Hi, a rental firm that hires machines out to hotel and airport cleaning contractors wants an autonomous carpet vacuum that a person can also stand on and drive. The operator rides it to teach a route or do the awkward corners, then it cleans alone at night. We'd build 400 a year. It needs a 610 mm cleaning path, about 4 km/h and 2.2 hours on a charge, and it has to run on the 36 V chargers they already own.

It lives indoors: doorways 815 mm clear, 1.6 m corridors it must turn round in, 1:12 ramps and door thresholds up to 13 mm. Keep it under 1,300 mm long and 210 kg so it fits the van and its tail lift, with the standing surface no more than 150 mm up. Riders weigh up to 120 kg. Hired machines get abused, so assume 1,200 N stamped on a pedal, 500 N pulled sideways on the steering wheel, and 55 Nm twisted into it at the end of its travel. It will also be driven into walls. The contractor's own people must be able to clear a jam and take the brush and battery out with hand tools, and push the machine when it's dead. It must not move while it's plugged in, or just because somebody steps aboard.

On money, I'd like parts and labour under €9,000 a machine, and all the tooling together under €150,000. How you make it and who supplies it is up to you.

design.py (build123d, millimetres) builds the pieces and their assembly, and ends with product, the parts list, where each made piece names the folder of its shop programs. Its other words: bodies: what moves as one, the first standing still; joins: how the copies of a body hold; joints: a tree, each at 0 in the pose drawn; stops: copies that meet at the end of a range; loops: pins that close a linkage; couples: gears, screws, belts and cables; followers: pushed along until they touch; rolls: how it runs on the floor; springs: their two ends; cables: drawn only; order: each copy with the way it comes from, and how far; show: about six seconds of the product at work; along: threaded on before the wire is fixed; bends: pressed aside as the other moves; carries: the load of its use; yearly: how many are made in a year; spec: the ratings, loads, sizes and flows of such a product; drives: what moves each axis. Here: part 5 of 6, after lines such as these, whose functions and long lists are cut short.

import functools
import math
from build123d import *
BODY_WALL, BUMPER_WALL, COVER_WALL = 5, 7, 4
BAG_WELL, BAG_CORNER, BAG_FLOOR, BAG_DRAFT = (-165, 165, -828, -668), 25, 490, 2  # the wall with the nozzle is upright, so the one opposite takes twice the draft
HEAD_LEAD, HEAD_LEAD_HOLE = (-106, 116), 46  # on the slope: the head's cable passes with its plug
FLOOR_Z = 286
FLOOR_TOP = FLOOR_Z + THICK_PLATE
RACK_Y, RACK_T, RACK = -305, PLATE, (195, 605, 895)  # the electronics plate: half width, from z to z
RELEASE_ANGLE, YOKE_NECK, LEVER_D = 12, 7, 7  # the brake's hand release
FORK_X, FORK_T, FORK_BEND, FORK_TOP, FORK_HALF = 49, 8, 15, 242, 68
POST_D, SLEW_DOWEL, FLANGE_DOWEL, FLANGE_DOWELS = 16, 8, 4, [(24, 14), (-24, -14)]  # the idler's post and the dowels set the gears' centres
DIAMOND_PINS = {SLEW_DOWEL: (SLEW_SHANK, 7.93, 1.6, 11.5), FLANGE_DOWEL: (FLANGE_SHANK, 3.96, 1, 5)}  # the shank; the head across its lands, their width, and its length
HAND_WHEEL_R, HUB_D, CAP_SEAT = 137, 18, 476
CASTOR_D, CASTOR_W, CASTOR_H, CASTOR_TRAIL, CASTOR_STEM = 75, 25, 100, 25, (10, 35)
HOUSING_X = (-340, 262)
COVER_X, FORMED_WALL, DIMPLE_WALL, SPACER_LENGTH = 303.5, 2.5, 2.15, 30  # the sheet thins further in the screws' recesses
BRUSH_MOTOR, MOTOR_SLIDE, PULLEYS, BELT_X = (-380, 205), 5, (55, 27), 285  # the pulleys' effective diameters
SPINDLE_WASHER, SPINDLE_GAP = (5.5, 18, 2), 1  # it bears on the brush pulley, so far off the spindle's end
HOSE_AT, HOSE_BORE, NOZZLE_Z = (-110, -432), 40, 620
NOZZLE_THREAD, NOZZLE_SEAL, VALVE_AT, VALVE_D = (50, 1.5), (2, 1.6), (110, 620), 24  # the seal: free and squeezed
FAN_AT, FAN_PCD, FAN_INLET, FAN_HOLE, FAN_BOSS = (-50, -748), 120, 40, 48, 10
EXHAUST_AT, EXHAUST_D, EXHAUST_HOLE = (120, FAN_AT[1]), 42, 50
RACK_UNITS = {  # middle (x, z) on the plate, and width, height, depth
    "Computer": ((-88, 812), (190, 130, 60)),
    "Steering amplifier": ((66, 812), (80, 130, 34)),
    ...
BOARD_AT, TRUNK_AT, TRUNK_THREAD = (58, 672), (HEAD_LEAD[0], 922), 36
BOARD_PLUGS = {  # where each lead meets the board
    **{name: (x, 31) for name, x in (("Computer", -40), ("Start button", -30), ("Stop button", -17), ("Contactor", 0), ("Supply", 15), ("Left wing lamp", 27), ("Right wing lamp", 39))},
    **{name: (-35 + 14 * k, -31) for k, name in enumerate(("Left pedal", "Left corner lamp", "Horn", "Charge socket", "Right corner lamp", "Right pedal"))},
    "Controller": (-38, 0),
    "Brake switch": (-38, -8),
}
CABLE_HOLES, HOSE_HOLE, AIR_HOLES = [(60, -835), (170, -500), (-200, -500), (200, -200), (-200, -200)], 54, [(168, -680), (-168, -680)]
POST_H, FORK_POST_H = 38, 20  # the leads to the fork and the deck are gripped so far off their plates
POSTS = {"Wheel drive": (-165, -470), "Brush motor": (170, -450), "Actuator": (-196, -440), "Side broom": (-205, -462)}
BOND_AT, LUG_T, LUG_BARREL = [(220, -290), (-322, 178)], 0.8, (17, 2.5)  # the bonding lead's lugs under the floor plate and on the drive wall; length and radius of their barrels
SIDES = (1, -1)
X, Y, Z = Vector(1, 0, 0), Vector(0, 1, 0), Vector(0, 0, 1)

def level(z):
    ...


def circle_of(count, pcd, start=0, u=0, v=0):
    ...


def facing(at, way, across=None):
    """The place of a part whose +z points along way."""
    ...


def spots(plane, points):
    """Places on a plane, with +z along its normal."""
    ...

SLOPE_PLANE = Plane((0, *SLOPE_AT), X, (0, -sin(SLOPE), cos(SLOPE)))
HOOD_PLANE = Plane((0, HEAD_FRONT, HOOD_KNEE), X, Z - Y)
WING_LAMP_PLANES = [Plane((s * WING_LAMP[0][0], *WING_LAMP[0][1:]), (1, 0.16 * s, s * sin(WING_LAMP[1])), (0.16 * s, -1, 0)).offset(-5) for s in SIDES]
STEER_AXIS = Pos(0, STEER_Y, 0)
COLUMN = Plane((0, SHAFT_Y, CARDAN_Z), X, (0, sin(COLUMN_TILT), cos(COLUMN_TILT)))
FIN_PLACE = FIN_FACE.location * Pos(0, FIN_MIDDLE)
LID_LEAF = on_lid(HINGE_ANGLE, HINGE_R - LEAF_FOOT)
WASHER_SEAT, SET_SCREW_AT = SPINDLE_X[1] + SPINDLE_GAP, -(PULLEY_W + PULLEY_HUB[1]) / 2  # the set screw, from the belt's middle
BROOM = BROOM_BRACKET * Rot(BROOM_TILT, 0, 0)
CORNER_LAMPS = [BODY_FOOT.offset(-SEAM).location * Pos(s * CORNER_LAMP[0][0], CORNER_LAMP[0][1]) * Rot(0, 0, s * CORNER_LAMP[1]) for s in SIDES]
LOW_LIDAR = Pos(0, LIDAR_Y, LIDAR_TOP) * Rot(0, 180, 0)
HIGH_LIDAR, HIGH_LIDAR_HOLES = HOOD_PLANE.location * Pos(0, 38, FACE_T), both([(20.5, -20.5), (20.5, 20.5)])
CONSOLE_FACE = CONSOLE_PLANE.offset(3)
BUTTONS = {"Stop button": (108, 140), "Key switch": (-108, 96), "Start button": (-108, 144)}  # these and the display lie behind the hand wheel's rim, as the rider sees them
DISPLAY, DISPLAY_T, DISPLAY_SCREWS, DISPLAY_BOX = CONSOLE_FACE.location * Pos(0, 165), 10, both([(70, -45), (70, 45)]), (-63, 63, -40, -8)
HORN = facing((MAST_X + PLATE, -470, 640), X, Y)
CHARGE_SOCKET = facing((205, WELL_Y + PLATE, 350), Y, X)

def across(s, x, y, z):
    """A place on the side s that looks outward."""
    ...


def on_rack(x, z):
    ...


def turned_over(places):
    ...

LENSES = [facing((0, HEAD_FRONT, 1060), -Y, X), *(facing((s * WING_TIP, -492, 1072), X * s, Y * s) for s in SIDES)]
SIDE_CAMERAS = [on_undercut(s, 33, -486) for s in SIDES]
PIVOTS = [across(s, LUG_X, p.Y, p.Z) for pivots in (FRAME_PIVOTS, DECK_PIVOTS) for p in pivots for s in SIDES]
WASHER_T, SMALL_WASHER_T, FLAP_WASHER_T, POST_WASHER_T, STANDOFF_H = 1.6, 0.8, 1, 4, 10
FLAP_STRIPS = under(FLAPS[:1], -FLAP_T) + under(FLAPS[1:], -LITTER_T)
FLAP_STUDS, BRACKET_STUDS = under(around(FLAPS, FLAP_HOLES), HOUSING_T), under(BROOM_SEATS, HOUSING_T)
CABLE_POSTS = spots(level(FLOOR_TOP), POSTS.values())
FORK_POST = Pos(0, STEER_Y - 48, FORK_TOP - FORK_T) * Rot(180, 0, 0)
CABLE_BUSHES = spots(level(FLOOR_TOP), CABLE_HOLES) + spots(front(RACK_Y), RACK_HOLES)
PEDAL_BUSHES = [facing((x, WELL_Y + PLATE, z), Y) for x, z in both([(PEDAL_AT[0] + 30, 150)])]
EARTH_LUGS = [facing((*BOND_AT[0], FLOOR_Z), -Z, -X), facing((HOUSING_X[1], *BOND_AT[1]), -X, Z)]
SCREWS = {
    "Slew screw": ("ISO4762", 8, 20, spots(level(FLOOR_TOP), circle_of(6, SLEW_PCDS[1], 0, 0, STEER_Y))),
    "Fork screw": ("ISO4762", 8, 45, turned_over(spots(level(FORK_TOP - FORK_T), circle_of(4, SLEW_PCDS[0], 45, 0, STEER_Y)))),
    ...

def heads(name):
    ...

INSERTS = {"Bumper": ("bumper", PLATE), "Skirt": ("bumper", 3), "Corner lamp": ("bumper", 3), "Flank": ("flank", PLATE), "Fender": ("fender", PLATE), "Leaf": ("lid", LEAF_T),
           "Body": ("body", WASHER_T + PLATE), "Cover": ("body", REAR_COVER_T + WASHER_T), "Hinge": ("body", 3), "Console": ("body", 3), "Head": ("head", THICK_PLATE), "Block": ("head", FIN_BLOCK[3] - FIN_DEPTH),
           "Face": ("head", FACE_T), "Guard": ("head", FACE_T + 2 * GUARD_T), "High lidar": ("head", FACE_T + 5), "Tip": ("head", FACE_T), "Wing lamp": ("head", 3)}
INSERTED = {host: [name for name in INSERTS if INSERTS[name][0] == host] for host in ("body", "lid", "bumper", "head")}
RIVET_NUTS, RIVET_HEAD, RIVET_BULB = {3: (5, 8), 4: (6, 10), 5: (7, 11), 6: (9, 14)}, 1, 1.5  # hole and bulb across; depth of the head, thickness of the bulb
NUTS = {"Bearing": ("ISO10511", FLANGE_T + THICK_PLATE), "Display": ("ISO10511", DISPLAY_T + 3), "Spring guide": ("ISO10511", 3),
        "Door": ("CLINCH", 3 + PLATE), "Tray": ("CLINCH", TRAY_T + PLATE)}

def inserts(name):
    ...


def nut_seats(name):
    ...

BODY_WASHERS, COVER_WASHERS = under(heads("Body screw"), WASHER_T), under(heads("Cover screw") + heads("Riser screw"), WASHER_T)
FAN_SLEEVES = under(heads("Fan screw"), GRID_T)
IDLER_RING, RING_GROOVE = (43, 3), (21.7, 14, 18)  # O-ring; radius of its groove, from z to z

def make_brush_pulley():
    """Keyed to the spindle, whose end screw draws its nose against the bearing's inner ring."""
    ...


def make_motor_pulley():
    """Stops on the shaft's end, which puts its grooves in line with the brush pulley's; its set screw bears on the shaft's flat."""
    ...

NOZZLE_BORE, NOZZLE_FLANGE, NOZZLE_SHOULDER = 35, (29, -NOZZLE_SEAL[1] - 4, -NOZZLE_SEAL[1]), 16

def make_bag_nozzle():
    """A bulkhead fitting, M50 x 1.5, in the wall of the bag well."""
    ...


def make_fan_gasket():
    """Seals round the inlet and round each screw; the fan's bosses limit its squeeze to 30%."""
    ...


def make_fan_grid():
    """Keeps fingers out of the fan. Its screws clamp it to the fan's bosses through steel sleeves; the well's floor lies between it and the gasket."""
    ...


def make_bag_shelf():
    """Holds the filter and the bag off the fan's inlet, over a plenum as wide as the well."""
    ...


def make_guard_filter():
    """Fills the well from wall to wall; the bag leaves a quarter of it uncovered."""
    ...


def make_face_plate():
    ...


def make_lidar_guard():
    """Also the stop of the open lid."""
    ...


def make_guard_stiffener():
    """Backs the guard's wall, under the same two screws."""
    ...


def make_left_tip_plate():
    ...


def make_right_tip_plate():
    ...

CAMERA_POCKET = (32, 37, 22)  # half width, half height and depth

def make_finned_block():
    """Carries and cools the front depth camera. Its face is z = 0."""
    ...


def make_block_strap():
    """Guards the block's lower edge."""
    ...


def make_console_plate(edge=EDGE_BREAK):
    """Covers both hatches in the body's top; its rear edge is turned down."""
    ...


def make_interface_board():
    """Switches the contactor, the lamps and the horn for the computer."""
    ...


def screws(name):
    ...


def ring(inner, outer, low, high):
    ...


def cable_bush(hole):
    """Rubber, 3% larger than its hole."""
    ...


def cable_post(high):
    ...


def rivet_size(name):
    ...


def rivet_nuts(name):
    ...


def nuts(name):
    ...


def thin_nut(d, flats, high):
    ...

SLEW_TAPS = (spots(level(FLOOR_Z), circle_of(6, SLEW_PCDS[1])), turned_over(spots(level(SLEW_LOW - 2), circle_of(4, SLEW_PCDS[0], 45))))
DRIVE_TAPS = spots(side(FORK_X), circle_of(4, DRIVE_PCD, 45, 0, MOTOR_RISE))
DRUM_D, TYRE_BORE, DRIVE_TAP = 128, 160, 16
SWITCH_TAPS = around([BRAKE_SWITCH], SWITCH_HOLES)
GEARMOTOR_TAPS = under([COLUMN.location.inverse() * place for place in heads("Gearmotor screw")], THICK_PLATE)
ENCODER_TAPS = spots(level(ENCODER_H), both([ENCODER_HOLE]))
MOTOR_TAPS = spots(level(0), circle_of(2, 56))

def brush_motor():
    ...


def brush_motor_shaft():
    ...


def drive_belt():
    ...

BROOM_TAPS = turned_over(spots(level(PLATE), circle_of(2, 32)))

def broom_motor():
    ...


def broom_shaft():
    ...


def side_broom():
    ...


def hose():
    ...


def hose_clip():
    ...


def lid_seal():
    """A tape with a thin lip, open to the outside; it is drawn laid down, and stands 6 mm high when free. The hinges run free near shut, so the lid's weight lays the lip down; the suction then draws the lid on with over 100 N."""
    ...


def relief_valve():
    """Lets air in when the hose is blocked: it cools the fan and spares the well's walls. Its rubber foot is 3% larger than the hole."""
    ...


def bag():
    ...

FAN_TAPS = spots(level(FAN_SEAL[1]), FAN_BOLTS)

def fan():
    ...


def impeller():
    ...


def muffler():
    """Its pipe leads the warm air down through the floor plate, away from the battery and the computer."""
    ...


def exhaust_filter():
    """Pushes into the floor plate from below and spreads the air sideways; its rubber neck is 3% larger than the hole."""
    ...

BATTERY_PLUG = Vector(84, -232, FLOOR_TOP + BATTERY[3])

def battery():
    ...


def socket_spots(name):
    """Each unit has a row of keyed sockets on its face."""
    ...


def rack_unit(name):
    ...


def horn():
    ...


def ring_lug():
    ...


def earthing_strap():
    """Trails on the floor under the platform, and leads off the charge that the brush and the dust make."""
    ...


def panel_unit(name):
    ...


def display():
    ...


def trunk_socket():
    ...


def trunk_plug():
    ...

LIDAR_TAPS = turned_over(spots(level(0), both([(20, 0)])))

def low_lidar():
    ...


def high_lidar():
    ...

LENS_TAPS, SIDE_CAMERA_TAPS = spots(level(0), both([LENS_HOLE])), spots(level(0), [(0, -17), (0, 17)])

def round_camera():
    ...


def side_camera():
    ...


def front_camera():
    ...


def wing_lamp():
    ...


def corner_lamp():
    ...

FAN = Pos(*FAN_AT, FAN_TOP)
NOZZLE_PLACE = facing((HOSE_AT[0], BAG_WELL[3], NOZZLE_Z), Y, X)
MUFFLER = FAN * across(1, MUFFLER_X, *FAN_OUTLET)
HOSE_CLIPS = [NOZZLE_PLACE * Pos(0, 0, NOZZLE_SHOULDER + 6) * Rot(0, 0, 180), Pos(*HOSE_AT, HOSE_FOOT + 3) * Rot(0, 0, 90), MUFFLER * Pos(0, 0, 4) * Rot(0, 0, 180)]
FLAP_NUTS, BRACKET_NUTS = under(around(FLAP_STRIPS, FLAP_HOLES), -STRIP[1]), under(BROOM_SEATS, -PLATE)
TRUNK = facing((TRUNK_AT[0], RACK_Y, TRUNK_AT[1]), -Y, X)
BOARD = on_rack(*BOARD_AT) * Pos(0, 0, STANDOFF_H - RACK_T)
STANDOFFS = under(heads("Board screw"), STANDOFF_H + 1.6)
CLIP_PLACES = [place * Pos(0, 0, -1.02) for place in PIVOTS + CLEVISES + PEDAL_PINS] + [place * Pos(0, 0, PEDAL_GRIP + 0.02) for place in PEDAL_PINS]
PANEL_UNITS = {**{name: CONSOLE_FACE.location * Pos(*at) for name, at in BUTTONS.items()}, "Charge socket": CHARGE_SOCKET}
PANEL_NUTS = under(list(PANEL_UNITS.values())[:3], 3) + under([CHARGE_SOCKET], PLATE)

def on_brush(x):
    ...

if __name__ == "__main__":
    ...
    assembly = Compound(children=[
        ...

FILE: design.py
        on_brush(BELT_X) * make_brush_pulley(),  # Brush pulley-1
        on_brush(WASHER_SEAT) * ring(*SPINDLE_WASHER[:2], 0, SPINDLE_WASHER[2]),  # Spindle washer-1
        across(1, BELT_X, *BRUSH_MOTOR) * make_motor_pulley(),  # Motor pulley-1
        across(1, HOUSING_X[1], *BRUSH_MOTOR) * brush_motor(),  # Brush motor-1
        across(1, HOUSING_X[1], *BRUSH_MOTOR) * brush_motor_shaft(),  # Brush motor shaft-1
        Location() * drive_belt(),  # Belt-1
        BROOM * broom_motor(),  # Broom motor-1
        BROOM * broom_shaft(),  # Broom shaft-1
        BROOM * side_broom(),  # Side broom-1

        Location() * hose(),  # Hose-1
        *[place * hose_clip() for place in HOSE_CLIPS],  # Hose clip
        Pos(*HOSE_AT, FLOOR_TOP) * cable_bush(HOSE_HOLE),  # Hose bush-1
        NOZZLE_PLACE * make_bag_nozzle(),  # Bag nozzle-1
        NOZZLE_PLACE * ring(NOZZLE_THREAD[0] - 2, 2 * NOZZLE_FLANGE[0], -NOZZLE_SEAL[0], 0),  # Nozzle seal-1
        NOZZLE_PLACE * Pos(0, 0, BODY_WALL + 8) * thin_nut(NOZZLE_THREAD[0], 60, 8),  # Nozzle nut-1
        Location() * bag(),  # Bag-1
        Pos(*FAN_AT, BAG_FLOOR) * make_fan_grid(),  # Fan grid-1
        *[place * ring(5.3, FAN_BOSS, -BODY_WALL, 0) for place in FAN_SLEEVES],  # Fan sleeve
        Pos(0, FAN_AT[1], BAG_FLOOR) * make_bag_shelf(),  # Bag shelf-1
        Location() * make_guard_filter(),  # Guard filter-1
        facing((VALVE_AT[0], BAG_WELL[3] + BODY_WALL, VALVE_AT[1]), Y) * relief_valve(),  # Relief valve-1
        Location() * lid_seal(),  # Lid seal-1
        FAN * make_fan_gasket(),  # Fan gasket-1
        FAN * fan(),  # Fan-1
        FAN * impeller(),  # Impeller-1
        MUFFLER * muffler(),  # Muffler-1
        Pos(*EXHAUST_AT, FLOOR_Z) * exhaust_filter(),  # Exhaust filter-1

        Location() * battery(),  # Battery-1
        on_rack(*RACK_UNITS["Computer"][0]) * rack_unit("Computer"),  # Computer-1
        on_rack(*RACK_UNITS["Steering amplifier"][0]) * rack_unit("Steering amplifier"),  # Steering amplifier-1
        on_rack(*RACK_UNITS["Converter"][0]) * rack_unit("Converter"),  # Converter-1
        on_rack(*RACK_UNITS["Controller"][0]) * rack_unit("Controller"),  # Controller-1
        on_rack(*RACK_UNITS["Contactor"][0]) * rack_unit("Contactor"),  # Contactor-1
        on_rack(*RACK_UNITS["Fuse holder"][0]) * rack_unit("Fuse holder"),  # Fuse holder-1
        BOARD * make_interface_board(),  # Interface board-1
        *[place * ring(3, 4.2, 0, STANDOFF_H) for place in STANDOFFS],  # Standoff
        HORN * horn(),  # Horn-1
        *[place * ring_lug() for place in EARTH_LUGS],  # Earth lug
        Location() * earthing_strap(),  # Earthing strap-1
        TRUNK * trunk_socket(),  # Trunk socket-1
        TRUNK * Pos(0, 0, -RACK_T) * thin_nut(TRUNK_THREAD, 42, 6),  # Trunk nut-1
        TRUNK * trunk_plug(),  # Trunk plug-1
        Location() * make_console_plate(),  # Console plate-1
        DISPLAY * display(),  # Display-1
        PANEL_UNITS["Stop button"] * panel_unit("Stop button"),  # Stop button-1
        PANEL_UNITS["Key switch"] * panel_unit("Key switch"),  # Key switch-1
        PANEL_UNITS["Start button"] * panel_unit("Start button"),  # Start button-1
        CHARGE_SOCKET * panel_unit("Charge socket"),  # Charge socket-1
        *[place * thin_nut(22, 27, 5) for place in PANEL_NUTS],  # Panel nut
        *[place * cable_bush(22) for place in CABLE_BUSHES],  # Cable bush
        *[place * cable_bush(12) for place in PEDAL_BUSHES],  # Small cable bush
        STEER_AXIS * Pos(0, 0, FLOOR_TOP) * cable_bush(44),  # Large cable bush-1
        *[place * cable_post(POST_H) for place in CABLE_POSTS],  # Cable post
        FORK_POST * cable_post(FORK_POST_H),  # Short cable post-1

        Location() * make_face_plate(),  # Face plate-1
        Location() * make_lidar_guard(),  # Lidar guard-1
        Location() * make_guard_stiffener(),  # Guard stiffener-1
        Location() * make_left_tip_plate(),  # Left tip plate-1
        Location() * make_right_tip_plate(),  # Right tip plate-1
        FIN_PLACE * make_finned_block(),  # Finned block-1
        Location() * make_block_strap(),  # Block strap-1
        FIN_PLACE * front_camera(),  # Front camera-1
        *[place * round_camera() for place in LENSES],  # Round camera
        *[place * side_camera() for place in SIDE_CAMERAS],  # Side camera
        HIGH_LIDAR * high_lidar(),  # High lidar-1
        LOW_LIDAR * low_lidar(),  # Low lidar-1
        *[plane.location * wing_lamp() for plane in WING_LAMP_PLANES],  # Wing lamp
        *[place * corner_lamp() for place in CORNER_LAMPS],  # Corner lamp

        *screws("Slew screw"),  # Slew screw
        *screws("Fork screw"),  # Fork screw
        *screws("Post screw"),  # Post screw
        *screws("Post strap screw"),  # Post strap screw
        *screws("Drive screw"),  # Drive screw
        *screws("Switch screw"),  # Switch screw
        *screws("Bearing screw"),  # Bearing screw
        *screws("Bearing set screw"),  # Bearing set screw
        *screws("Gearmotor screw"),  # Gearmotor screw
        *screws("Tether screw"),  # Tether screw
        *screws("Axle screw"),  # Axle screw
        *screws("Pedal screw"),  # Pedal screw
        *screws("Spring guide screw"),  # Spring guide screw
        *screws("Encoder set screw"),  # Encoder set screw
        *screws("Cap screw"),  # Cap screw
        *screws("Bumper screw"),  # Bumper screw
        *screws("Skirt screw"),  # Skirt screw
        *screws("Flank screw"),  # Flank screw
        *screws("Fender screw"),  # Fender screw
        *screws("Body screw"),  # Body screw
        *screws("Head screw"),  # Head screw
        *screws("Cover screw"),  # Cover screw
        *screws("Riser screw"),  # Riser screw
        *screws("Console screw"),  # Console screw
        *screws("Display screw"),  # Display screw
        *screws("Hinge screw"),  # Hinge screw
        *screws("Leaf screw"),  # Leaf screw
        *screws("Face screw"),  # Face screw
        *screws("Guard screw"),  # Guard screw
        *screws("High lidar screw"),  # High lidar screw
        *screws("Tip screw"),  # Tip screw
        *screws("Lens screw"),  # Lens screw
        *screws("Side camera screw"),  # Side camera screw
        *screws("Wing lamp screw"),  # Wing lamp screw
        *screws("Corner lamp screw"),  # Corner lamp screw
        *screws("Block screw"),  # Block screw
        *screws("Strap screw"),  # Strap screw
        *screws("Front camera screw"),  # Front camera screw
        *screws("Low lidar screw"),  # Low lidar screw
        *screws("Bracket screw"),  # Bracket screw
        *screws("Fan screw"),  # Fan screw
        *screws("Battery screw"),  # Battery screw
        *screws("Rack screw"),  # Rack screw
        *screws("Board screw"),  # Board screw
        *screws("Horn screw"),  # Horn screw
        *screws("Earth screw"),  # Earth screw
        *screws("Boss screw"),  # Boss screw
        *screws("Motor screw"),  # Motor screw
        *screws("Pulley set screw"),  # Pulley set screw
        *screws("Spindle screw, thread lock"),  # Spindle screw, thread lock
        *screws("Belt cover screw"),  # Belt cover screw
        *screws("Door screw"),  # Door screw
        *screws("Idler screw"),  # Idler screw
        *screws("Tray screw"),  # Tray screw
        *screws("End flap screw"),  # End flap screw
        *screws("Broom motor screw"),  # Broom motor screw
        *screws("Broom screw"),  # Broom screw
        *nuts("Bearing"),  # Bearing nut
        *nuts("Display"),  # Display nut
        *nuts("Spring guide"),  # Spring guide nut
        *nuts("Door"),  # Door nut
        *nuts("Tray"),  # Tray nut
        *rivet_nuts("Bumper"),  # Bumper insert
        *rivet_nuts("Skirt"),  # Skirt insert
        *rivet_nuts("Corner lamp"),  # Corner lamp insert
        *rivet_nuts("Flank"),  # Flank insert
        *rivet_nuts("Fender"),  # Fender insert
        *rivet_nuts("Leaf"),  # Leaf insert
        *rivet_nuts("Body"),  # Body insert
        *rivet_nuts("Cover"),  # Cover insert
        *rivet_nuts("Hinge"),  # Hinge insert
        *rivet_nuts("Console"),  # Console insert
        *rivet_nuts("Head"),  # Head insert
        *rivet_nuts("Block"),  # Block insert
        *rivet_nuts("Face"),  # Face insert
        *rivet_nuts("Guard"),  # Guard insert
        *rivet_nuts("High lidar"),  # High lidar insert
        *rivet_nuts("Tip"),  # Tip insert
        *rivet_nuts("Wing lamp"),  # Wing lamp insert
    ])

# ---------------------------------------------------------------- what it is made of

GREY, BLACK, FRAME_BLACK = "#77787a plastic", "#2c2c2e plastic", "black paint"
STEEL, HDPE, ALUMINIUM = "mild steel S235", "HDPE", "aluminium 6061-T6"
MADE = [  # material, finish, pieces
    (HDPE, GREY, ["Body", "Lid", "Left side panel", "Right side panel", "Left flank", "Right flank"]),
    (HDPE, BLACK, ["Bumper", "Sensor head", "Left fender", "Right fender"]),
    ("ABS", BLACK, ["Belt cover", "Rear cover"]),
    (STEEL, FRAME_BLACK, ["Floor plate", "Left rail", "Right rail", "Nose band", "Platform", "Axle tube", "Stub axle", "Mast plate", "Bearing shelf", "Top shelf", "Motor shelf", "Head carrier", "Rack plate",
                          "Battery keeper", "Link hanger", "Actuator lug", "Steering stop", "Lidar bracket", "Lidar guard", "Skirt", "Skirt flange", "Pedal base", "Treadle", "Torque tube",
                          "Lift lever", "Deck housing", "Drive wall", "Door wall", "Brush door", "Hose spigot", "Deck lug", "Broom bracket", "Flap strip", "Cross beam", "Band tie", "Mast brace",
                          "Brush shroud", "Castor arm", "Tray guide", "Guard stiffener", "Post hanger"]),
    ("structural steel S355", FRAME_BLACK, ["Fork", "Lift link"]),
    (STEEL, "blackened steel", ["Wheel spacer", "Axle cap", "Spindle spacer", "Post strap"]),
    ("steel C45", "blackened steel", ["Crown gear", "Idler gear", "Idler post", "Pinion", "Lower shaft", "Column", "Brush spindle", "Idler stub"]),
    ("steel C45", "zinc steel", ["Link pin", "Clevis pin", "Pedal pin"]),
    ("spring steel", "zinc steel", ["Pedal spring"]),
    ("stainless spring steel 301", "stainless steel", ["Encoder tether"]),
    (ALUMINIUM, "aluminium", ["Bearing boss", "Idler hub", "Brush pulley", "Motor pulley"]),
    (ALUMINIUM, "#d9905f paint", ["Finned block"]),
    ("aluminium 5052-H32", FRAME_BLACK, ["Face plate", "Block strap", "Console plate", "Debris tray", "Tray end", "Tray face"]),
    ("stainless steel 304", "stainless steel", ["Left tip plate", "Right tip plate", "Fan grid", "Bag shelf"]),
    ("acetal (POM)", BLACK, ["Drive hub", "Bag nozzle"]),
    ("foam", "black foam", ["Fan gasket", "Guard filter"]),  # closed cells in the gasket, open ones in the filter
    ("rubber", "black rubber", ["Platform mat", "Deck flap", "Litter flap", "End flap"]),
    ("FR4", "green plastic", ["Interface board"]),
]
PITCH = {3: 0.5, 4: 0.7, 5: 0.8, 6: 1, 8: 1.25, 10: 1.5, 22: 1, 36: 1.5, 50: 1.5}


def xyz(point):
    return [round(c, 3) + 0 for c in Vector(point)]


def axis_of(place):
    return Plane(place).z_dir


def threads(places, d, depth, male=False, pitch=None):
    return [{"male": male, "d": d, "pitch": pitch or PITCH[d], "from": xyz(place.position), "to": xyz(place.position - axis_of(place) * depth)} for place in places]


def bought(what, finish, grams, tapped=None, **more):
    return {"bought": what, "finish": finish, "grams": grams, **({"threads": tapped} if tapped else {}), **more}


def bought_rivet_nut(d, wall):
    back = wall + RIVET_BULB
    return bought(f"ribbed blind rivet nut M{d} with countersunk head, open, for a wall of {wall} mm", "zinc steel", round(0.12 * d**2, 1), threads([Pos(0, 0, -back)], d, d), set=True)


SLEWING = "four-point slewing ring 50 x 150 x 24, sealed, with two dowel holes"
WHEEL_DRIVE = "wheel motor 36 V 400 W with 30.9:1 gearbox, 4 Nm spring brake with latching hand release, encoder and 200 x 70 polyurethane tyre"
REAR_WHEEL = "wheel 200 x 52, grey polyurethane on an aluminium centre, 450 kg"
MICROSWITCH = "sealed plunger microswitch V3, 12 V 3 A, with a make contact and leads"
FLANGE_UNIT = "two-bolt flange bearing unit 20 mm, holes 71 apart"
CARDAN = "universal joint 36 mm, bores 20 mm"
GEARMOTOR = "brushless hollow-shaft gear motor 36 V 100 W with Hall sensors, 10 Nm at 35 rpm, back-drivable"
STEERING_ENCODER = "absolute multi-turn steering encoder 5 V, shaft-mounted by its 20 mm hub"
ACTUATOR = "linear actuator 36 V 40 W, 1500 N, self-locking, with potentiometer and adjustable end switches"
BRUSH_DRIVE = "DC motor 36 V 350 W, 3000 rpm"
BROOM_DRIVE = "worm gear motor 36 V 18 W, 100 rpm"
CASTOR = "ball-bearing swivel castor 75 x 25, grey rubber tread, stem M10 x 35, 60 kg"
SUCTION = "two-stage suction motor 36 V 500 W with thermal cut-out"
TORQUE_HINGE = "torque hinge 40 mm, 3 Nm, with a torque-free zone over the last 10 degrees to shut"  # so that the lid drops onto its seal and does not spring back
DARK, GLASS_BLACK = "#1e1e20 paint", "#101012 plastic"
BOUGHT = {
    "Panel clip": bought("snap clip with M5 stud, for an 8 mm hole in a wall of 4 to 6 mm", BLACK, 1, threads([Pos(0, 0, 11)], 5, 11, True), material="PA6", flexible=True),
    "Panel insert": bought_rivet_nut(5, COVER_WALL),
    "Wide washer": bought("wide washer ISO 7093 M6", "zinc steel", 3),
    "Belt cover washer": {"bought": "ISO7089 M4"},
    "Flap stud": {"bought": "STUD M4x15"},
    "Flap nut": {"bought": "ISO10511 M4"},
    "Bracket stud": {"bought": "STUD M6x16"},
    "Bracket nut": {"bought": "ISO10511 M6"},
    "End flap washer": bought("wide washer ISO 7093 M4", "zinc steel", 0.8),
    "Castor stem": bought(CASTOR, "zinc steel", 85, threads([Pos(0, 0, CASTOR_STEM[1])], *CASTOR_STEM, True)),
    "Castor fork": bought(CASTOR, "zinc steel", 130),
    "Castor wheel": bought(CASTOR, "#77787a plastic", 95, material="PA6"),
    "Castor setting nut": {"bought": "ISO4035 M10"},
    "Castor lock nut": {"bought": "ISO10511 M10"},
    "Slew dowel": {"bought": f"ISO2338 {SLEW_DOWEL}x16"},
    "Flange dowel": {"bought": f"ISO2338 {FLANGE_DOWEL}x10"},
    **{name: bought("hardened and ground diamond locating pin, press-fit shank {} m6, large head {} with lands of {}, {} long".format(*DIAMOND_PINS[d]), "steel", grams)
       for name, d, grams in (("Slew diamond pin", SLEW_DOWEL, 3.8), ("Flange diamond pin", FLANGE_DOWEL, 0.6))},
    "Post washer": bought("thick hardened washer DIN 6340 M8", "blackened steel", 11),
    "Post clip": {"bought": "DIN6799 12"},
    "Idler bush": bought("oil-filled sintered bronze flange bush 16 x 20 x 17", "bronze", 14, material="sintered bronze"),
    "Fan sleeve": bought("steel spacer sleeve 5.3 x 10 x 5", "zinc steel", 2),
    **{name: bought(f"standoff cable tie {high} mm with M5 stud", BLACK, 2, threads([Pos(0, 0, 0)], 5, 6, True), material="PA6") for name, high in (("Cable post", POST_H), ("Short cable post", FORK_POST_H))},
    "Hose bush": bought("grommet for a 54 mm hole", "black rubber", 4, material="rubber"),
    "Cable bush": bought("cable grommet for a 22 mm hole", "black rubber", 1.5, material="rubber"),
    "Small cable bush": bought("cable grommet for a 12 mm hole", "black rubber", 0.6, material="rubber"),
    "Fork bush": bought("cable grommet for a 25 mm hole", "black rubber", 1.8, material="rubber"),
    "Large cable bush": bought("cable grommet for a 44 mm hole", "black rubber", 3, material="rubber"),
    "Body leaf": bought(TORQUE_HINGE, "zinc", 45),
    "Lid leaf": bought(TORQUE_HINGE, "zinc", 75),
    "Wheel centre": bought(REAR_WHEEL, DARK, 1130),
    "Wheel tread": bought(REAR_WHEEL, "#c9c9c9 plastic", 630, material="TPU"),
    "Wheel inner ring": {"bought": "BEARING 6004"},
    "Wheel outer ring": {"bought": "BEARING 6004"},
    "Pedal sensor": bought("inductive distance sensor 12 V, 0 to 15 mm, on a metal foot", BLACK, 30),
    "Slewing outer ring": bought(SLEWING, "steel", 1400, threads(SLEW_TAPS[0], 8, 18)),
    "Slewing inner ring": bought(SLEWING, "steel", 1150, threads(SLEW_TAPS[1], 8, 20)),
    "Wheel drive": bought(WHEEL_DRIVE, DARK, 10500, threads(DRIVE_TAPS, 8, DRIVE_TAP) + threads(SWITCH_TAPS, 3, 8)),
    "Brake yoke": bought(WHEEL_DRIVE, DARK, 6, threads([Pos(0, 0, YOKE_NECK)], 5, 8)),
    "Brake lever": bought("screw-in hand release lever M5 for a 4 Nm spring brake", DARK, 12, threads([Pos(0, 0, 0)], 5, 6, True)),
    "Brake switch": bought(MICROSWITCH, BLACK, 10),
    "Switch plunger": bought(MICROSWITCH, BLACK, 0.3),
    "Wheel hub": bought(WHEEL_DRIVE, DARK, 3800),
    "Tyre": bought(WHEEL_DRIVE, "#3a3a3c plastic", 950, material="TPU"),
    "Bearing housing": bought(FLANGE_UNIT, "zinc", 130),
    "Bearing insert": bought(FLANGE_UNIT, "steel", 90, threads([facing((0, -15, 24), -Y)], 5, 5)),
    "Yoke": bought(CARDAN, "blackened steel", 205),
    "Cross": bought(CARDAN, "steel", 36),
    "Cross pin": bought("slotted spring pin ISO 8752 6 x 35", "blackened steel", 5),
    "Motor key": bought("parallel key DIN 6885 A 6 x 6 x 40", "steel", 11),
    "Wheel key": bought("parallel key DIN 6885 A 6 x 6 x 22", "steel", 6),
    "Steering gearmotor": bought(GEARMOTOR, "dark grey paint", 3400, threads(GEARMOTOR_TAPS, 8, 18)),
    "Gearmotor shaft": bought(GEARMOTOR, "steel", 390),
    "Encoder": bought(STEERING_ENCODER, "aluminium", 330, threads(ENCODER_TAPS, 4, 8)),
    "Encoder hub": bought(STEERING_ENCODER, "aluminium", 45, threads([across(s, 16, 0, 24) for s in SIDES], 4, 6)),
    "Collar": bought("two-screw clamp collar 20 mm", "blackened steel", 105),
    "Hand wheel": bought("three-spoke steering wheel 305 mm, 18 mm keyed steel hub", GLASS_BLACK, 1100, threads(spots(level(CAP_SEAT), circle_of(3, 58, 90)), 4, 12), material="PP"),
    "Wheel cap": bought("steering wheel cap 72 mm", GLASS_BLACK, 22, material="PP"),
    "Wheel washer": bought("thick washer DIN 7349 13 x 30 x 6", "zinc steel", 27),
    "Wheel nut": {"bought": "ISO10511 M12"},
    "Link bush": bought("polymer flange bush 10 x 12 x 9", BLACK, 1, material="acetal (POM)"),
    "Pin clip": {"bought": "DIN6799 8"},
    "Idler clip": {"bought": "DIN6799 9"},
    "Actuator": bought(ACTUATOR, "dark grey paint", 1100),
    "Actuator rod": bought(ACTUATOR, "stainless steel", 250),
    "Cover spacer": bought("hexagon spacer M4 x 30, male and female", "zinc steel", 9, threads([Pos(0, 0, 0)], 4, 6, True) + threads([Pos(0, 0, SPACER_LENGTH)], 4, 10)),
    "Brush inner ring": {"bought": "BEARING 6001"},
    "Brush outer ring": {"bought": "BEARING 6001"},
    "Drive pin": bought("slotted spring pin ISO 8752 5 x 55", "blackened steel", 5),
    "Idler ring": {"bought": "ORING {}x{}".format(*IDLER_RING)},
    "Brush": bought("roller brush 100 x 598, nylon bristles on a polypropylene core", BLACK, 900, material="PP"),
    "Brush motor": bought(BRUSH_DRIVE, DARK, 3200, threads(MOTOR_TAPS, 5, 11)),
    "Brush motor shaft": bought(BRUSH_DRIVE, "steel", 70),
    "Belt": bought("ribbed poly-V belt 8 PJ 356, ISO 9982, with polyester cords", "black rubber", 25, material="rubber EPDM"),
    "Spindle key": bought("parallel key DIN 6885 A 4 x 4 x 14", "steel", 1.7),
    "Spindle washer": bought("large washer ISO 7094 5.5 x 18 x 2", "zinc steel", 3.6),
    "Broom motor": bought(BROOM_DRIVE, DARK, 380, threads(BROOM_TAPS, 4, 8)),
    "Broom shaft": bought(BROOM_DRIVE, "steel", 40, threads(turned_over([Pos(0, 0, -24)]), 5, 12)),
    "Side broom": bought("side broom 180 mm, nylon bristles", BLACK, 110, material="PA6"),
    "Hose": bought("antistatic polyurethane stretch hose 40 mm with conductive cuffs", "dark grey plastic", 290, material="TPU"),
    "Hose clip": bought("worm-drive hose clip 32-50", "stainless steel", 25),
    "Lid seal": bought("EPDM sponge lip seal tape 12 x 6 mm with adhesive for polyethylene", "black rubber", 12, material="foam"),
    "Nozzle seal": bought("EPDM sealing washer 48 x 58 x 2", "black rubber", 2, material="rubber EPDM"),
    "Nozzle nut": bought("polyamide locknut M50 x 1.5", BLACK, 11, threads([Pos(0, 0, 0)], NOZZLE_THREAD[0], 8), material="PA6"),
    "Relief valve": bought("push-in vacuum relief valve for a 24 mm hole, opens at 10 kPa", "black rubber", 20, material="rubber"),
    "Bag": bought("HEPA fleece filter bag 7 l with sealing collar", "white fabric", 110, material="felt"),  # fleece, with a rubber lip in a stiff collar
    "Fan": bought(SUCTION, "zinc steel", 1700, threads(FAN_TAPS, 5, 13)),
    "Impeller": bought(SUCTION, "aluminium", 500),
    "Muffler": bought("foam-lined rubber exhaust muffler 42 mm", "black rubber", 160, material="rubber"),
    "Exhaust filter": bought("push-in exhaust diffuser of open foam with a rubber neck, for a 50 mm hole", "black rubber", 45, material="rubber"),
    "Battery": bought("lithium-ion battery 36 V 88 Ah with protection board, thermistor, and fuses on its charging and auxiliary leads", "#24364f paint", 32000),
    "Computer": bought("navigation computer 12 V 40 W with gyro and modem", "aluminium", 1900),
    "Steering amplifier": bought("servo amplifier 36 V 15 A with CAN, Hall feedback and a safe stop input; one plug for power, one for signals", "dark grey paint", 420),
    "Converter": bought("DC converter 36 V to 12 V 150 W", "aluminium", 380),
    "Controller": bought("floor-care motor controller 36 V 90 A with precharge, safe stop input and enable output: current-limited outputs for traction, brake, brush, side broom, fan and actuator", BLACK, 1100),
    "Contactor": bought("main contactor 80 A with mirror contact, coil 12 V", BLACK, 350),
    "Fuse holder": bought("two-way fuse block with a 60 A and a 10 A fuse", BLACK, 90),
    "Standoff": {"bought": "STANDOFF M3x10"},
    "Horn": bought("horn 12 V 3 W", BLACK, 50),
    "Earth lug": bought("crimp ring lug M5 for 2.5 mm2", "tin", 1.5, material="copper"),
    "Earthing strap": bought("antistatic earthing strap 25 x 190, conductive rubber with a wire core and a steel eyelet", "black rubber", 22, material="rubber"),
    "Display": bought("touch display 5.6 inch 12 V 5 W", GLASS_BLACK, 380),
    **{name: bought(what, finish, 60, threads([Pos(0, 0, 0)], 22, 16, True)) for name, what, finish in (
        ("Stop button", "emergency stop button 22 mm, two break contacts 6 A", "#c0281e plastic"), ("Key switch", "key switch 22 mm 10 A", "chrome"),
        ("Start button", "push button 22 mm 3 A", "#2a62b8 plastic"), ("Charge socket", "charging socket 22 mm 36 V 20 A with interlock", BLACK))},
    "Panel nut": bought("panel nut M22 x 1", BLACK, 4, threads([Pos(0, 0, 0)], 22, 5)),
    "Trunk socket": bought("keyed 55-pole circular panel socket M36", "nickel", 60, threads([Pos(0, 0, 0)], TRUNK_THREAD, 16, True) + threads([Pos(0, 0, 18)], TRUNK_THREAD, 14, True)),
    "Trunk plug": bought("keyed 55-pole circular cable plug with M36 coupling ring", "nickel", 90, threads([Pos(0, 0, 20)], TRUNK_THREAD, 16)),
    "Trunk nut": bought("panel nut M36 x 1.5", "nickel", 14, threads([Pos(0, 0, 0)], TRUNK_THREAD, 6)),
    "Front camera": bought("depth camera 12 V 6 W", GLASS_BLACK, 150),
    "Round camera": bought("2D camera 5 V 1 W", GLASS_BLACK, 25, threads(LENS_TAPS, 3, 3)),
    "Side camera": bought("depth camera module 5 V 2 W", GLASS_BLACK, 35, threads(SIDE_CAMERA_TAPS, 3, 3)),
    "High lidar": bought("2D lidar 12 V 4 W, flange mounted", "#3c3c40 plastic", 130),
    "Low lidar": bought("2D lidar 12 V 4 W", GLASS_BLACK, 130, threads(LIDAR_TAPS, 3, 8)),
    "Wing lamp": bought("LED signal lamp 12 V 1 W, flush", "clear", 20),
    "Corner lamp": bought("LED signal lamp 12 V 1 W, on a foot", "clear", 35),
    **{name: {"bought": f"{standard} M{d}x{length}"} for name, (standard, d, length, _) in SCREWS.items()},
    "Tray screw": bought("knurled thumb screw DIN 464 M5 x 8", "zinc steel", 15, threads([Pos(0, 0, 0)], 5, 8, True)),
    **{f"{name} nut": {"bought": f"{standard} M{SCREWS[name + ' screw'][1]}"} for name, (standard, _) in NUTS.items()},
    **{f"{name} insert": bought_rivet_nut(*rivet_size(name)) for name in INSERTS},
}


def ones(*names):
    return [f"{name}-1" for name in names]


def some(name, *numbers):
    return [f"{name}-{k}" for k in numbers]


def every(*names):
    """All copies of these screws, or of their nuts or inserts."""
    return [f"{name}-{k + 1}" for name in names for k in range(len(heads(name.rsplit(" ", 1)[0] + " screw")))]


def first(count, name):
    return some(name, *range(1, count + 1))


def joined(how, host, *guests):
    return [[guest, host, how] for guest in guests]


def hinge(name, on, moves, at, axis, **more):
    return {"name": name, "type": "hinge", "on": on, "moves": moves, "at": xyz(at), "axis": xyz(axis), **more}


def pinned(a, b, at, axis=X):
    return {"between": [a, b], "at": xyz(at), "axis": xyz(axis)}


# ---------------------------------------------------------------- order of assembly


def put(copies, *moves):
    """One step; the moves lead from its place outward."""
    copies = [copies] if isinstance(copies, str) else copies
    return {"put": copies, **({"path": [xyz(move) for move in moves]} if len(moves) > 1 else {"from": xyz(moves[0].normalized()), "travel": round(moves[0].length, 1)} if moves else {})}


def group(name, steps, *moves):
    return [{"group": name, "steps": steps}, put(f"@{name}", *moves)]


def fit(name, places, travel, numbers=None, way=axis_of, then=()):
    """The steps for the copies of a small part, each along its own axis, and then by further moves out of the machine."""
    ways = {}
    for k in numbers or range(1, len(places) + 1):
        ways.setdefault(tuple(xyz(way(places[k - 1]))), []).append(f"{name}-{k}")
    return [put(copies, Vector(direction) * travel, *then) for direction, copies in ways.items()]


def drive_in(name, *numbers, then=()):
    return fit(name, heads(name), SCREWS[name][2] + 6, numbers, then=then)


def set_in(name, *numbers):
    return fit(f"{name} insert", inserts(name), 20, numbers)


def all_inserts(moulding):
    return [step for name in INSERTED[moulding] for step in set_in(name)]


def nut_on(name, *numbers, then=()):
    return fit(f"{name} nut", nut_seats(name), 14, numbers, then=then)


def clip_on(*numbers):
    return fit("Pin clip", CLIP_PLACES, 16, numbers, lambda place: -Plane(place).x_dir)


def bearing(kind, k):
    return [f"{kind} inner ring-{k}", f"{kind} outer ring-{k}"]


def bushes_in(k, out):
    return put(some("Link bush", k, k + 4), -out * 12)


def end_flap_steps(k, out):
    return [put(f"End flap-{k}", out * 20), put(some("End flap washer", 2 * k - 1, 2 * k), out * 20), *drive_in("End flap screw", 2 * k - 1, 2 * k)]


def flange_unit(k):
    return [f"Bearing housing-{k}", f"Bearing insert-{k}"]

UP_COLUMN, BEHIND_COLUMN, OFF_SLOPE, UP_BROOM = COLUMN.z_dir, COLUMN.y_dir, SLOPE_PLANE.z_dir, axis_of(BROOM)
HANDS = (("Left", 1, X), ("Right", 2, -X))
LOCATING_PINS = ones("Slew dowel", "Slew diamond pin", "Flange dowel", "Flange diamond pin")  # a slotted punch clocks each diamond pin as it is pressed in
FRAME_STEPS = [
    put("Floor plate-1"), put("Nose band-1", -Y * 400), put("Battery keeper-1", Z * 100), put("Cross beam-1", -Z * 250), put("Platform-1", Y * 100), put("Axle tube-1", -Z * 100),
    *(step for hand, k, out in HANDS for step in (put(f"Band tie-{k}", out * 30), put(f"{hand} rail-1", out * 100), put(f"Stub axle-{k}", out * 60))),
    *group("mast", [put("Mast plate-1"), put(ones("Bearing shelf", "Top shelf", "Motor shelf", "Mast brace"), -X * 30), put("Mast plate-2", -X * 30)], Z * 150), put("Head carrier-1", Z * 60), put("Rack plate-1", Y * 500),
    put(some("Link hanger", 1, 2) + some("Steering stop", 1, 2) + ["Actuator lug-1", "Post hanger-1"], -Z * 250),
    put(LOCATING_PINS[:2], -Z * 250), put(LOCATING_PINS[2:], Z * 100, -Y * 350),  # the frame is welded and coated before these go in
    *fit("Cable bush", CABLE_BUSHES, 12), *fit("Small cable bush", PEDAL_BUSHES, 12), put(ones("Large cable bush", "Hose bush"), Z * 12), put("Exhaust filter-1", -Z * 250),
    put("Cable post-2", Z * 800), put("Cable post-1", Z * 800), put(some("Cable post", 3, 4), Z * 10, X * 14, Z * 800),
]
STEERING_STEPS = [
    put(flange_unit(1), Z * 100, -Y * 350), put(flange_unit(2), -Y * 150), *drive_in("Bearing screw", 1, 2, 3, 4, then=[Z * 90, -Y * 350]),
    *nut_on("Bearing", 1, 2, then=[-Z * 250]),
    put(ones("Steering gearmotor", "Gearmotor shaft"), -Y * 300), *drive_in("Gearmotor screw", 1, 3, then=[-BEHIND_COLUMN * 25, -UP_COLUMN * 60, -Y * 400]), *drive_in("Gearmotor screw", 2, 4, then=[UP_COLUMN * 300]),
    put(ones("Encoder", "Encoder hub"), BEHIND_COLUMN * 70, UP_COLUMN * 300),
    *group("pinion shaft", [put("Lower shaft-1"), put("Pinion-1", -Z * 50), put("Cross pin-1", X * 45)], -Z * 700), *drive_in("Bearing set screw", 1, then=[-Y * 60, Z * 500]),
    put(some("Yoke", 1, 2) + ["Cross-1"], Z * 30, -Y * 150), put("Cross pin-2", X * 45),
    *group("column", [put("Column-1"), put("Motor key-1", -BEHIND_COLUMN * 20)], UP_COLUMN * 300), put("Cross pin-3", -BEHIND_COLUMN * 100),
    # The middle and the top bearing and the encoder centre themselves on the shafts, and are made fast only now.
    *nut_on("Bearing", 3, 4, then=[-Y * 350]), *drive_in("Bearing set screw", 2, then=[-Y * 60, Z * 500]),
    put(flange_unit(3), UP_COLUMN * 230), *drive_in("Bearing screw", 5, 6), *nut_on("Bearing", 5, 6, then=[BEHIND_COLUMN * 110, UP_COLUMN * 300]), *drive_in("Bearing set screw", 3),
    put("Collar-1", UP_COLUMN * 200), put("Encoder tether-1", UP_COLUMN * 300), *drive_in("Tether screw"), *drive_in("Encoder set screw"),
    *group("idler", [put("Idler post-1"), *group("idler gear", [put("Idler gear-1"), put("Idler bush-1", -Z * 20)], -Z * 30), put("Post clip-1", -X * 30)], -Z * 300),
    put("Post washer-1", Z * 120, -Y * 350), *drive_in("Post screw", then=[Z * 100, -Y * 350]),
    put("Post strap-1", -Z * 250), *drive_in("Post strap screw", then=[-Z * 250]),
    *group("steering head", [put(ones("Slewing outer ring", "Slewing inner ring")), put("Crown gear-1", -Z * 30), put("Fork-1", -Z * 30), *drive_in("Fork screw"), put(ones("Short cable post", "Fork bush"), -Z * 200),
                             put(ones("Wheel drive", "Brake yoke", "Wheel hub", "Tyre"), -X * 220), *drive_in("Drive screw"), put(ones("Brake switch", "Switch plunger"), Z * 30), *drive_in("Switch screw"), put("Brake lever-1", Z * 30)], -Z * 300), *drive_in("Slew screw"),
]
WHEEL_STEPS = [step for _, k, out in HANDS for step in (
    *group(f"rear wheel {k}", [put([f"Wheel centre-{k}", f"Wheel tread-{k}"]), put(bearing("Wheel", 2 * k - 1), -out * 30), put(f"Wheel spacer-{k}", out * 40), put(bearing("Wheel", 2 * k), out * 30)], out * 60),
    put(f"Axle cap-{k}", out * 20), *drive_in("Axle screw", k),
    put(f"Pedal base-{k}", Z * 300), put(f"Pedal sensor-{k}", Z * 300), *drive_in("Pedal screw", 2 * k - 1, 2 * k), put(f"Pedal spring-{k}", Z * 300),
    *group(f"treadle {k}", [put(f"Treadle-{k}"), *drive_in("Spring guide screw", k), *nut_on("Spring guide", k, then=[-Z * 30])], Z * 300), put(f"Pedal pin-{k}", X * 85), *clip_on(10 + k, 12 + k))]
PLATFORM_STEPS = [put("Platform mat-1", Y * 300), put("Earthing strap-1", -Z * 150), put("Earth lug-1", -Z * 300), *drive_in("Earth screw", 1, 3)]
DECK_STEPS = [
    put("Deck housing-1"), *fit("Flap stud", turned_over(FLAP_STUDS), 18, range(5, 9), then=[-Z * 60]), *fit("Bracket stud", turned_over(BRACKET_STUDS), 20, then=[-Z * 100]),
    put("Brush shroud-1", Y * 10, -Z * 120), put("Drive wall-1", X * 30), *group("tray guide", [put("Tray guide-1"), put(first(4, "Flap stud"), Y * 40)], -Z * 100),
    *group("door wall", [put("Door wall-1"), *nut_on("Door"), *nut_on("Tray")], -X * 30), put(some("Deck lug", 1, 2) + first(3, "Castor arm") + ["Hose spigot-1"], Z * 100),
    put("Deck flap-1", -Y * 14, -Z * 80), put("Litter flap-1", -Y * 14, -Z * 80),
    *(step for name, places in (("Flap strip", FLAP_STRIPS), ("Flap nut", FLAP_NUTS)) for step in fit(name, places, 12, then=[-Z * 80])),
    *group("bearing boss", [put("Bearing boss-1"), *group("spindle", [put("Brush spindle-1"), put(bearing("Brush", 1), X * 60)], -X * 70), put("Spindle spacer-1", X * 50), put(bearing("Brush", 2), X * 40)], X * 70),
    *drive_in("Boss screw"), put("Drive hub-1", -X * 40, -Z * 100), put("Drive pin-1", -Z * 100), *end_flap_steps(1, X), put("Earth lug-2", -X * 20), *drive_in("Earth screw", 2),
    *group("tray", [put("Debris tray-1"), put("Tray end-1", X * 20), put("Tray face-1", -X * 20)], -X * 620), *drive_in("Tray screw"),
    *group("brush motor", [put(ones("Brush motor", "Brush motor shaft")), put("Motor pulley-1", X * 30), *drive_in("Pulley set screw")], -X * 36, Z * 120), *drive_in("Motor screw"),
    put("Spindle key-1", Y * 20), put("Brush pulley-1", X * 30), put("Spindle washer-1", X * 20), *drive_in("Spindle screw, thread lock"),
    {"put": ["Belt-1"], "in_place": "wound"},  # an endless belt, laid on with the motor slid down, and tightened to 110 N a strand by sliding it up
    put(first(3, "Cover spacer"), X * 40), put("Belt cover-1", X * 50), put(first(3, "Belt cover washer"), X * 20), *drive_in("Belt cover screw"),
    *group("brush", [put("Idler stub-1"), put(bearing("Brush", 3), X * 30), put(bearing("Brush", 4), X * 30), put("Idler clip-1", -Y * 20), put("Idler hub-1", X * 40), put("Idler ring-1", X * 40),
                     put("Brush door-1", -X * 20), *drive_in("Idler screw"), *end_flap_steps(2, -X), put("Brush-1", X * 40)], -X * 620), *drive_in("Door screw"),
    *group("broom", [put("Broom bracket-1"), put(ones("Broom motor", "Broom shaft"), UP_BROOM * 100), *drive_in("Broom motor screw"), put("Side broom-1", -UP_BROOM * 40), *drive_in("Broom screw")], -Y * 60),
    *fit("Bracket nut", BRACKET_NUTS, 14, then=[Z * 80]),
    *(step for k in (1, 2, 3) for step in group(f"castor {k}", [put([f"Castor {part}-{k}" for part in ("stem", "fork", "wheel")]), put(f"Castor setting nut-{k}", Z * 40)], -Z * 60)), put(first(3, "Castor lock nut"), Z * 30),
]
LIFT_STEPS = [
    put(ones("Actuator", "Actuator rod"), -Z * 250), put("Clevis pin-1", X * 30), *clip_on(9),
    *(step for _, k, out in HANDS for step in group(f"upper link {k}", [put(f"Lift link-{k + 2}", out * 20), bushes_in(k + 2, out)], -Z * 250)),
    *group("lift arm", [put("Torque tube-1"), put("Lift lever-1", X * 90), put("Lift link-1", X * 20), put("Torque tube-2", -Z * 60), put("Lift link-2", -X * 20),
                        *(bushes_in(k, out) for _, k, out in HANDS)], -Z * 250),  # the arm is welded and coated before its acetal bushes go in
    *fit("Link pin", PIVOTS, 24, (1, 2, 3, 4)), put("Clevis pin-2", X * 30), *clip_on(1, 2, 3, 4, 10),
]
ELECTRIC_STEPS = [
    put(some("Standoff", 1, 2, 3, 4), -Y * 14),
    put(ones(*RACK_UNITS, "Interface board"), Y * 460), *drive_in("Rack screw"), *drive_in("Board screw"), put("Horn-1", X * 220), *drive_in("Horn screw"),
    put("Charge socket-1", Y * 340), put("Panel nut-4", -Y * 45, -X * 40, Z * 700), put("Trunk socket-1", -Y * 20, Z * 100), put("Trunk nut-1", Y * 100),
    *group("low lidar", [put("Lidar bracket-1"), put("Low lidar-1", -Z * 30), *drive_in("Low lidar screw")], -Y * 150), *drive_in("Bracket screw"),
    *group("hose", [put("Hose-1"), put("Hose clip-1", -Y * 30)], Z * 850),
]
HEAD_STEPS = [
    put("Sensor head-1"), *all_inserts("head"), *group("block", [put("Finned block-1"), put("Block strap-1", -Z * 20), *drive_in("Strap screw")], -Y * 50),
    *drive_in("Block screw"), put("Front camera-1", -Y * 40), *drive_in("Front camera screw"),
    *group("face", [put("Face plate-1"), put("Round camera-1", Y * 20), *drive_in("Lens screw", 1, 2)], -Y * 100), *drive_in("Face screw"),
    put("High lidar-1", HOOD_PLANE.z_dir * 60), *drive_in("High lidar screw"), put("Lidar guard-1", HOOD_PLANE.z_dir * 60), put("Guard stiffener-1", HOOD_PLANE.z_dir * 60), *drive_in("Guard screw"),
    *(step for hand, k, out in HANDS for step in (
        *group(f"tip {k}", [put(f"{hand} tip plate-1"), put(f"Round camera-{k + 1}", -out * 6, Z * 60), put(f"Side camera-{k}", (Z - out) * 30), *drive_in("Lens screw", 2 * k + 1, 2 * k + 2),
                            *drive_in("Side camera screw", 2 * k - 1, 2 * k)], (out * 2 - Z) * 30),
        put(f"Wing lamp-{k}", WING_LAMP_PLANES[k - 1].z_dir * 60))),
    *drive_in("Tip screw"), *drive_in("Wing lamp screw"),
]
COVER_STEPS = [
    *group("bumper", [put("Bumper-1"), *all_inserts("bumper"), *group("skirt", [put("Skirt flange-1"), put("Skirt-1", -Z * 30)], -Z * 60), *drive_in("Skirt screw"),
                      put(some("Corner lamp", 1, 2), Z * 30), *drive_in("Corner lamp screw")], -Y * 450), *drive_in("Bumper screw"),
    *(step for hand, k, out in HANDS for part in ("Fender", "Flank") for step in group(f"{part} {k}", [put(f"{hand} {part.lower()}-1"), *set_in(part, 3 * k - 2, 3 * k - 1, 3 * k)], out * 100)),
    *drive_in("Fender screw"), *(step for _, k, out in HANDS for step in drive_in("Flank screw", 3 * k - 2, 3 * k - 1, 3 * k, then=[-out * 60, Z * 150, out * 300])),
    put("Battery-1", Y * 600), *drive_in("Battery screw", then=[Z * 700]),
    *group("body", [put("Body-1"), *all_inserts("body"), put("Relief valve-1", Y * 14, -Z * 300),
                    *group("fan", [put(ones("Fan", "Impeller")), put("Fan gasket-1", Z * 20), *group("muffler", [put("Muffler-1"), put("Hose clip-3", -X * 30)], X * 40)], -Z * 150),
                    put(first(3, "Fan sleeve"), Z * 500), put("Fan grid-1", Z * 500), *drive_in("Fan screw"), put("Lid seal-1", Z * 300)], Z * 800),
    *(step for name in ("Wide washer", "Body screw") for step in fit(name, BODY_WASHERS, 420)), put("Hose clip-2", -Z * 250),
    *group("deck", DECK_STEPS, -Z * 300), *fit("Link pin", PIVOTS, 24, (5, 6, 7, 8), then=[Y * 185, -Z * 300]), *clip_on(5, 6, 7, 8), put("Bag shelf-1", Z * 500), put("Guard filter-1", Z * 500),
    put("Nozzle nut-1", -X * 70, Y * 250, -X * 200), *group("nozzle", [put("Bag nozzle-1"), put("Nozzle seal-1", Y * 60)], -Y * 50, Z * 400), put("Bag-1", -Y * 18, Z * 500),
    *group("lid", [put("Lid-1"), *all_inserts("lid"), *(put([f"Lid leaf-{k}", f"Body leaf-{k}"], LID_LEAF.z_dir * 60) for k in (1, 2)), *drive_in("Leaf screw")], OFF_SLOPE * 300), *drive_in("Hinge screw"),
    *group("head", HEAD_STEPS, OFF_SLOPE * 250), *drive_in("Head screw", then=[Y * 30, Z * 200]), put("Trunk plug-1", -Y * 16, Z * 200),
    *group("console", [put("Console plate-1"), put(ones("Display", *BUTTONS), CONSOLE_FACE.z_dir * 60), *drive_in("Display screw"), *nut_on("Display", then=[-CONSOLE_FACE.z_dir * 30]),
                       put(some("Panel nut", 1, 2, 3), -CONSOLE_FACE.z_dir * 45)], UP_COLUMN * 200),
    *drive_in("Console screw"), put("Wheel key-1", -BEHIND_COLUMN * 20), put("Hand wheel-1", UP_COLUMN * 100), put("Wheel washer-1", UP_COLUMN * 60), put("Wheel nut-1", UP_COLUMN * 60),
    put("Wheel cap-1", UP_COLUMN * 40), *drive_in("Cap screw"), put("Rear cover-1", Y * 320), put(some("Wide washer", *range(7, 13)), Y * 320), *drive_in("Cover screw"), *drive_in("Riser screw"),
    *(step for hand, k, out in HANDS for step in group(f"side panel {k}", [put(f"{hand} side panel-1"), *(put(some(name, *range(4 * k - 3, 4 * k + 1)), -out * 25) for name in ("Panel insert", "Panel clip"))], out * 110)),
]

# ---------------------------------------------------------------- wiring


def cable(d, *corners, finish="black rubber"):
    """A sheathed lead with all its cores, along a line of corners, each rounded; a corner on a moving body names that body last. Its plugs are left off"""
    bodies = [c[3] if len(tuple(c)) > 3 else "frame" for c in corners]
    points = [Vector(*tuple(c)[:3]) for c in corners]
    ways = [(b - a).normalized() for a, b in zip(points, points[1:])]
    through = [[bodies[0], xyz(points[0]), xyz(ways[0])]]
    for k in range(1, len(points) - 1):
        room = min((points[k + s] - points[k]).length * (0.9 if k + s in (0, len(ways)) else 0.48) for s in SIDES)
        cut = min(room, max(4 * d, 16) * max(math.tan(math.radians(ways[k - 1].get_angle(ways[k])) / 2), 0.4))
        through += [[bodies[k], xyz(points[k] - ways[k - 1] * cut), xyz(ways[k - 1])], [bodies[k], xyz(points[k] + ways[k] * cut), xyz(ways[k])]]
    return {"d": d, "finish": finish, "through": through + [[bodies[-1], xyz(points[-1]), xyz(ways[-1])]]}


def at(place, *point):
    return (place * Pos(*point)).position


def plug(unit, k, lane, aside=(0, 0)):
    """From a unit's socket, or the board's, straight back to the plane y = lane; leads that share a plug lie aside from its middle."""
    if unit == "Board":
        start = at(BOARD, *BOARD_PLUGS[k], 1.6)
    else:
        x, y, z = socket_spots(unit)[k]
        start = at(on_rack(*RACK_UNITS[unit][0]), x + aside[0], y + aside[1], z + 6)
    return [start, Vector(start.X, lane, start.Z)]


def patch(d, a, b, lane, aside=(0, 0), **more):
    return cable(d, *plug(*a, lane), *plug(*b, lane, aside)[::-1], **more)


def lead_to(place, depth, length=30):
    """The last stretch to the back of a unit."""
    return [at(place, 0, 0, -depth - length), at(place, 0, 0, -depth)]


def lead_from(lug, length):
    return [at(lug, x, 0, LUG_BARREL[1]) for x in (LUG_BARREL[0], LUG_BARREL[0] + length)]


def trunk_pin(k, z):
    """Strand k of nine, at the socket or the plug."""
    return at(TRUNK, 4.2 * (k % 3 - 1), 4.2 * (k // 3 - 1), z)


def to_trunk(start, k):
    end = trunk_pin(k, -16)
    return [*start, Vector(end.X, start[1].Y, end.Z), end]


def from_trunk(k):
    """From the plug, beside the mast and up into the head."""
    start = trunk_pin(k, 64)
    inside = SLOPE_PLANE.from_local_coords((start.X, HEAD_LEAD[1] + start.Z - TRUNK_AT[1], 26))
    return [start, inside - OFF_SLOPE * ((inside.Z - start.Z) / OFF_SLOPE.Z), inside]


def down_the_side(start, x, z):
    """Beside the battery, down to the height z."""
    return [*start, Vector(x, start[1].Y, 622 if abs(start[1].X) < 150 else 590), Vector(x, start[1].Y, z)]


def to_console(name, start, offset=0):
    *_, end = stretch = lead_to(PANEL_UNITS[name] * Pos(offset, 0), 40, 26)
    return [*start, Vector(end.X, start[1].Y, 900), *stretch]


def by_post(name, start, x):
    """Down beside the battery, and forward through the lead's post."""
    post = Vector(*POSTS[name], POST_Z)
    return [*down_the_side(start, x, post.Z), *[post + Y * 40] * (x != post.X)]


def from_battery(k, z):
    start = BATTERY_PLUG + Vector(13 * k - 19.5, 0, 10)
    return [start, Vector(start.X, start.Y, z)]


RED, GREEN = "#b02a20 plastic", "#7fa62c plastic"
POST_Z, FORK_POST_Z = FLOOR_TOP + POST_H, FORK_TOP - FORK_T - FORK_POST_H
LOOP_Z, LOOP_HALF = 326, 62  # the wheel drive's lead lies in a free turn above the slewing ring: 0.6 m of it share the steering's twist
HEAD_LEADS = [
    lead_to(FIN_PLACE, CAMERA_POCKET[2], 50),
    lead_to(LENSES[0], 16, 45),
    lead_to(HIGH_LIDAR, 26, 45),
    *([(s * 110, -530, 1062), *lead_to(LENSES[k], 16, 60)] for k, s in ((1, 1), (2, -1))),
    *([(s * 110, -535, 1050), *lead_to(place, 16, 44)] for s, place in zip(SIDES, SIDE_CAMERAS)),
    *([(s * 130, -530, 1024), *lead_to(plane.location, 0, 28)] for s, plane in zip(SIDES, WING_LAMP_PLANES)),
]
CABLES = [
    cable(7, *from_battery(3, 628), (120, -190, 628), *plug("Fuse holder", 1, -190)[::-1], finish=RED),
    patch(7, ("Fuse holder", 0), ("Contactor", 0), -205, finish=RED),
    patch(7, ("Contactor", 3), ("Controller", 1), -182, finish=RED),
    cable(7, *from_battery(0, 628), (20, -205, 628), *plug("Controller", 0, -205)[::-1]),
    cable(8, *from_battery(2, 634), (178, -232, 634), (178, -290, 350), *lead_to(CHARGE_SOCKET, 40, 40)),
    cable(4, *from_battery(1, 625), (78, -170, 640), (-60, -170, 860), *lead_to(PANEL_UNITS["Key switch"], 40, 26)),
    cable(4, *to_console("Key switch", plug("Converter", 0, -222), 5)),
    cable(3, *to_console("Key switch", plug("Controller", 10, -190), -5)),
    cable(3, *down_the_side(plug("Board", "Charge socket", -240), 170, 355), *lead_to(CHARGE_SOCKET * Pos(-5, -5), 40, 54)),
    patch(4, ("Converter", 2), ("Computer", 0), -212),
    patch(4, ("Converter", 1), ("Board", "Supply"), -232),
    patch(3, ("Computer", 1), ("Board", "Computer"), -218),
    patch(3, ("Board", "Contactor"), ("Contactor", 1), -222),
    patch(4, ("Computer", 12), ("Controller", 7), -216),
    patch(3, ("Board", "Controller"), ("Controller", 11), -236),
    patch(4, ("Contactor", 2), ("Fuse holder", 2), -212, finish=RED),
    patch(4, ("Fuse holder", 3), ("Steering amplifier", 0), -210, (-10, 0), finish=RED),
    patch(4, ("Controller", 2), ("Steering amplifier", 0), -195, (10, 0)),
    patch(3, ("Controller", 12), ("Steering amplifier", 1), -168, (-7, 0)),
    patch(4, ("Computer", 13), ("Steering amplifier", 1), -163, (7, 0)),
    patch(3, ("Board", "Brake switch"), ("Controller", 6), -212, (-4.4, 4.4)),
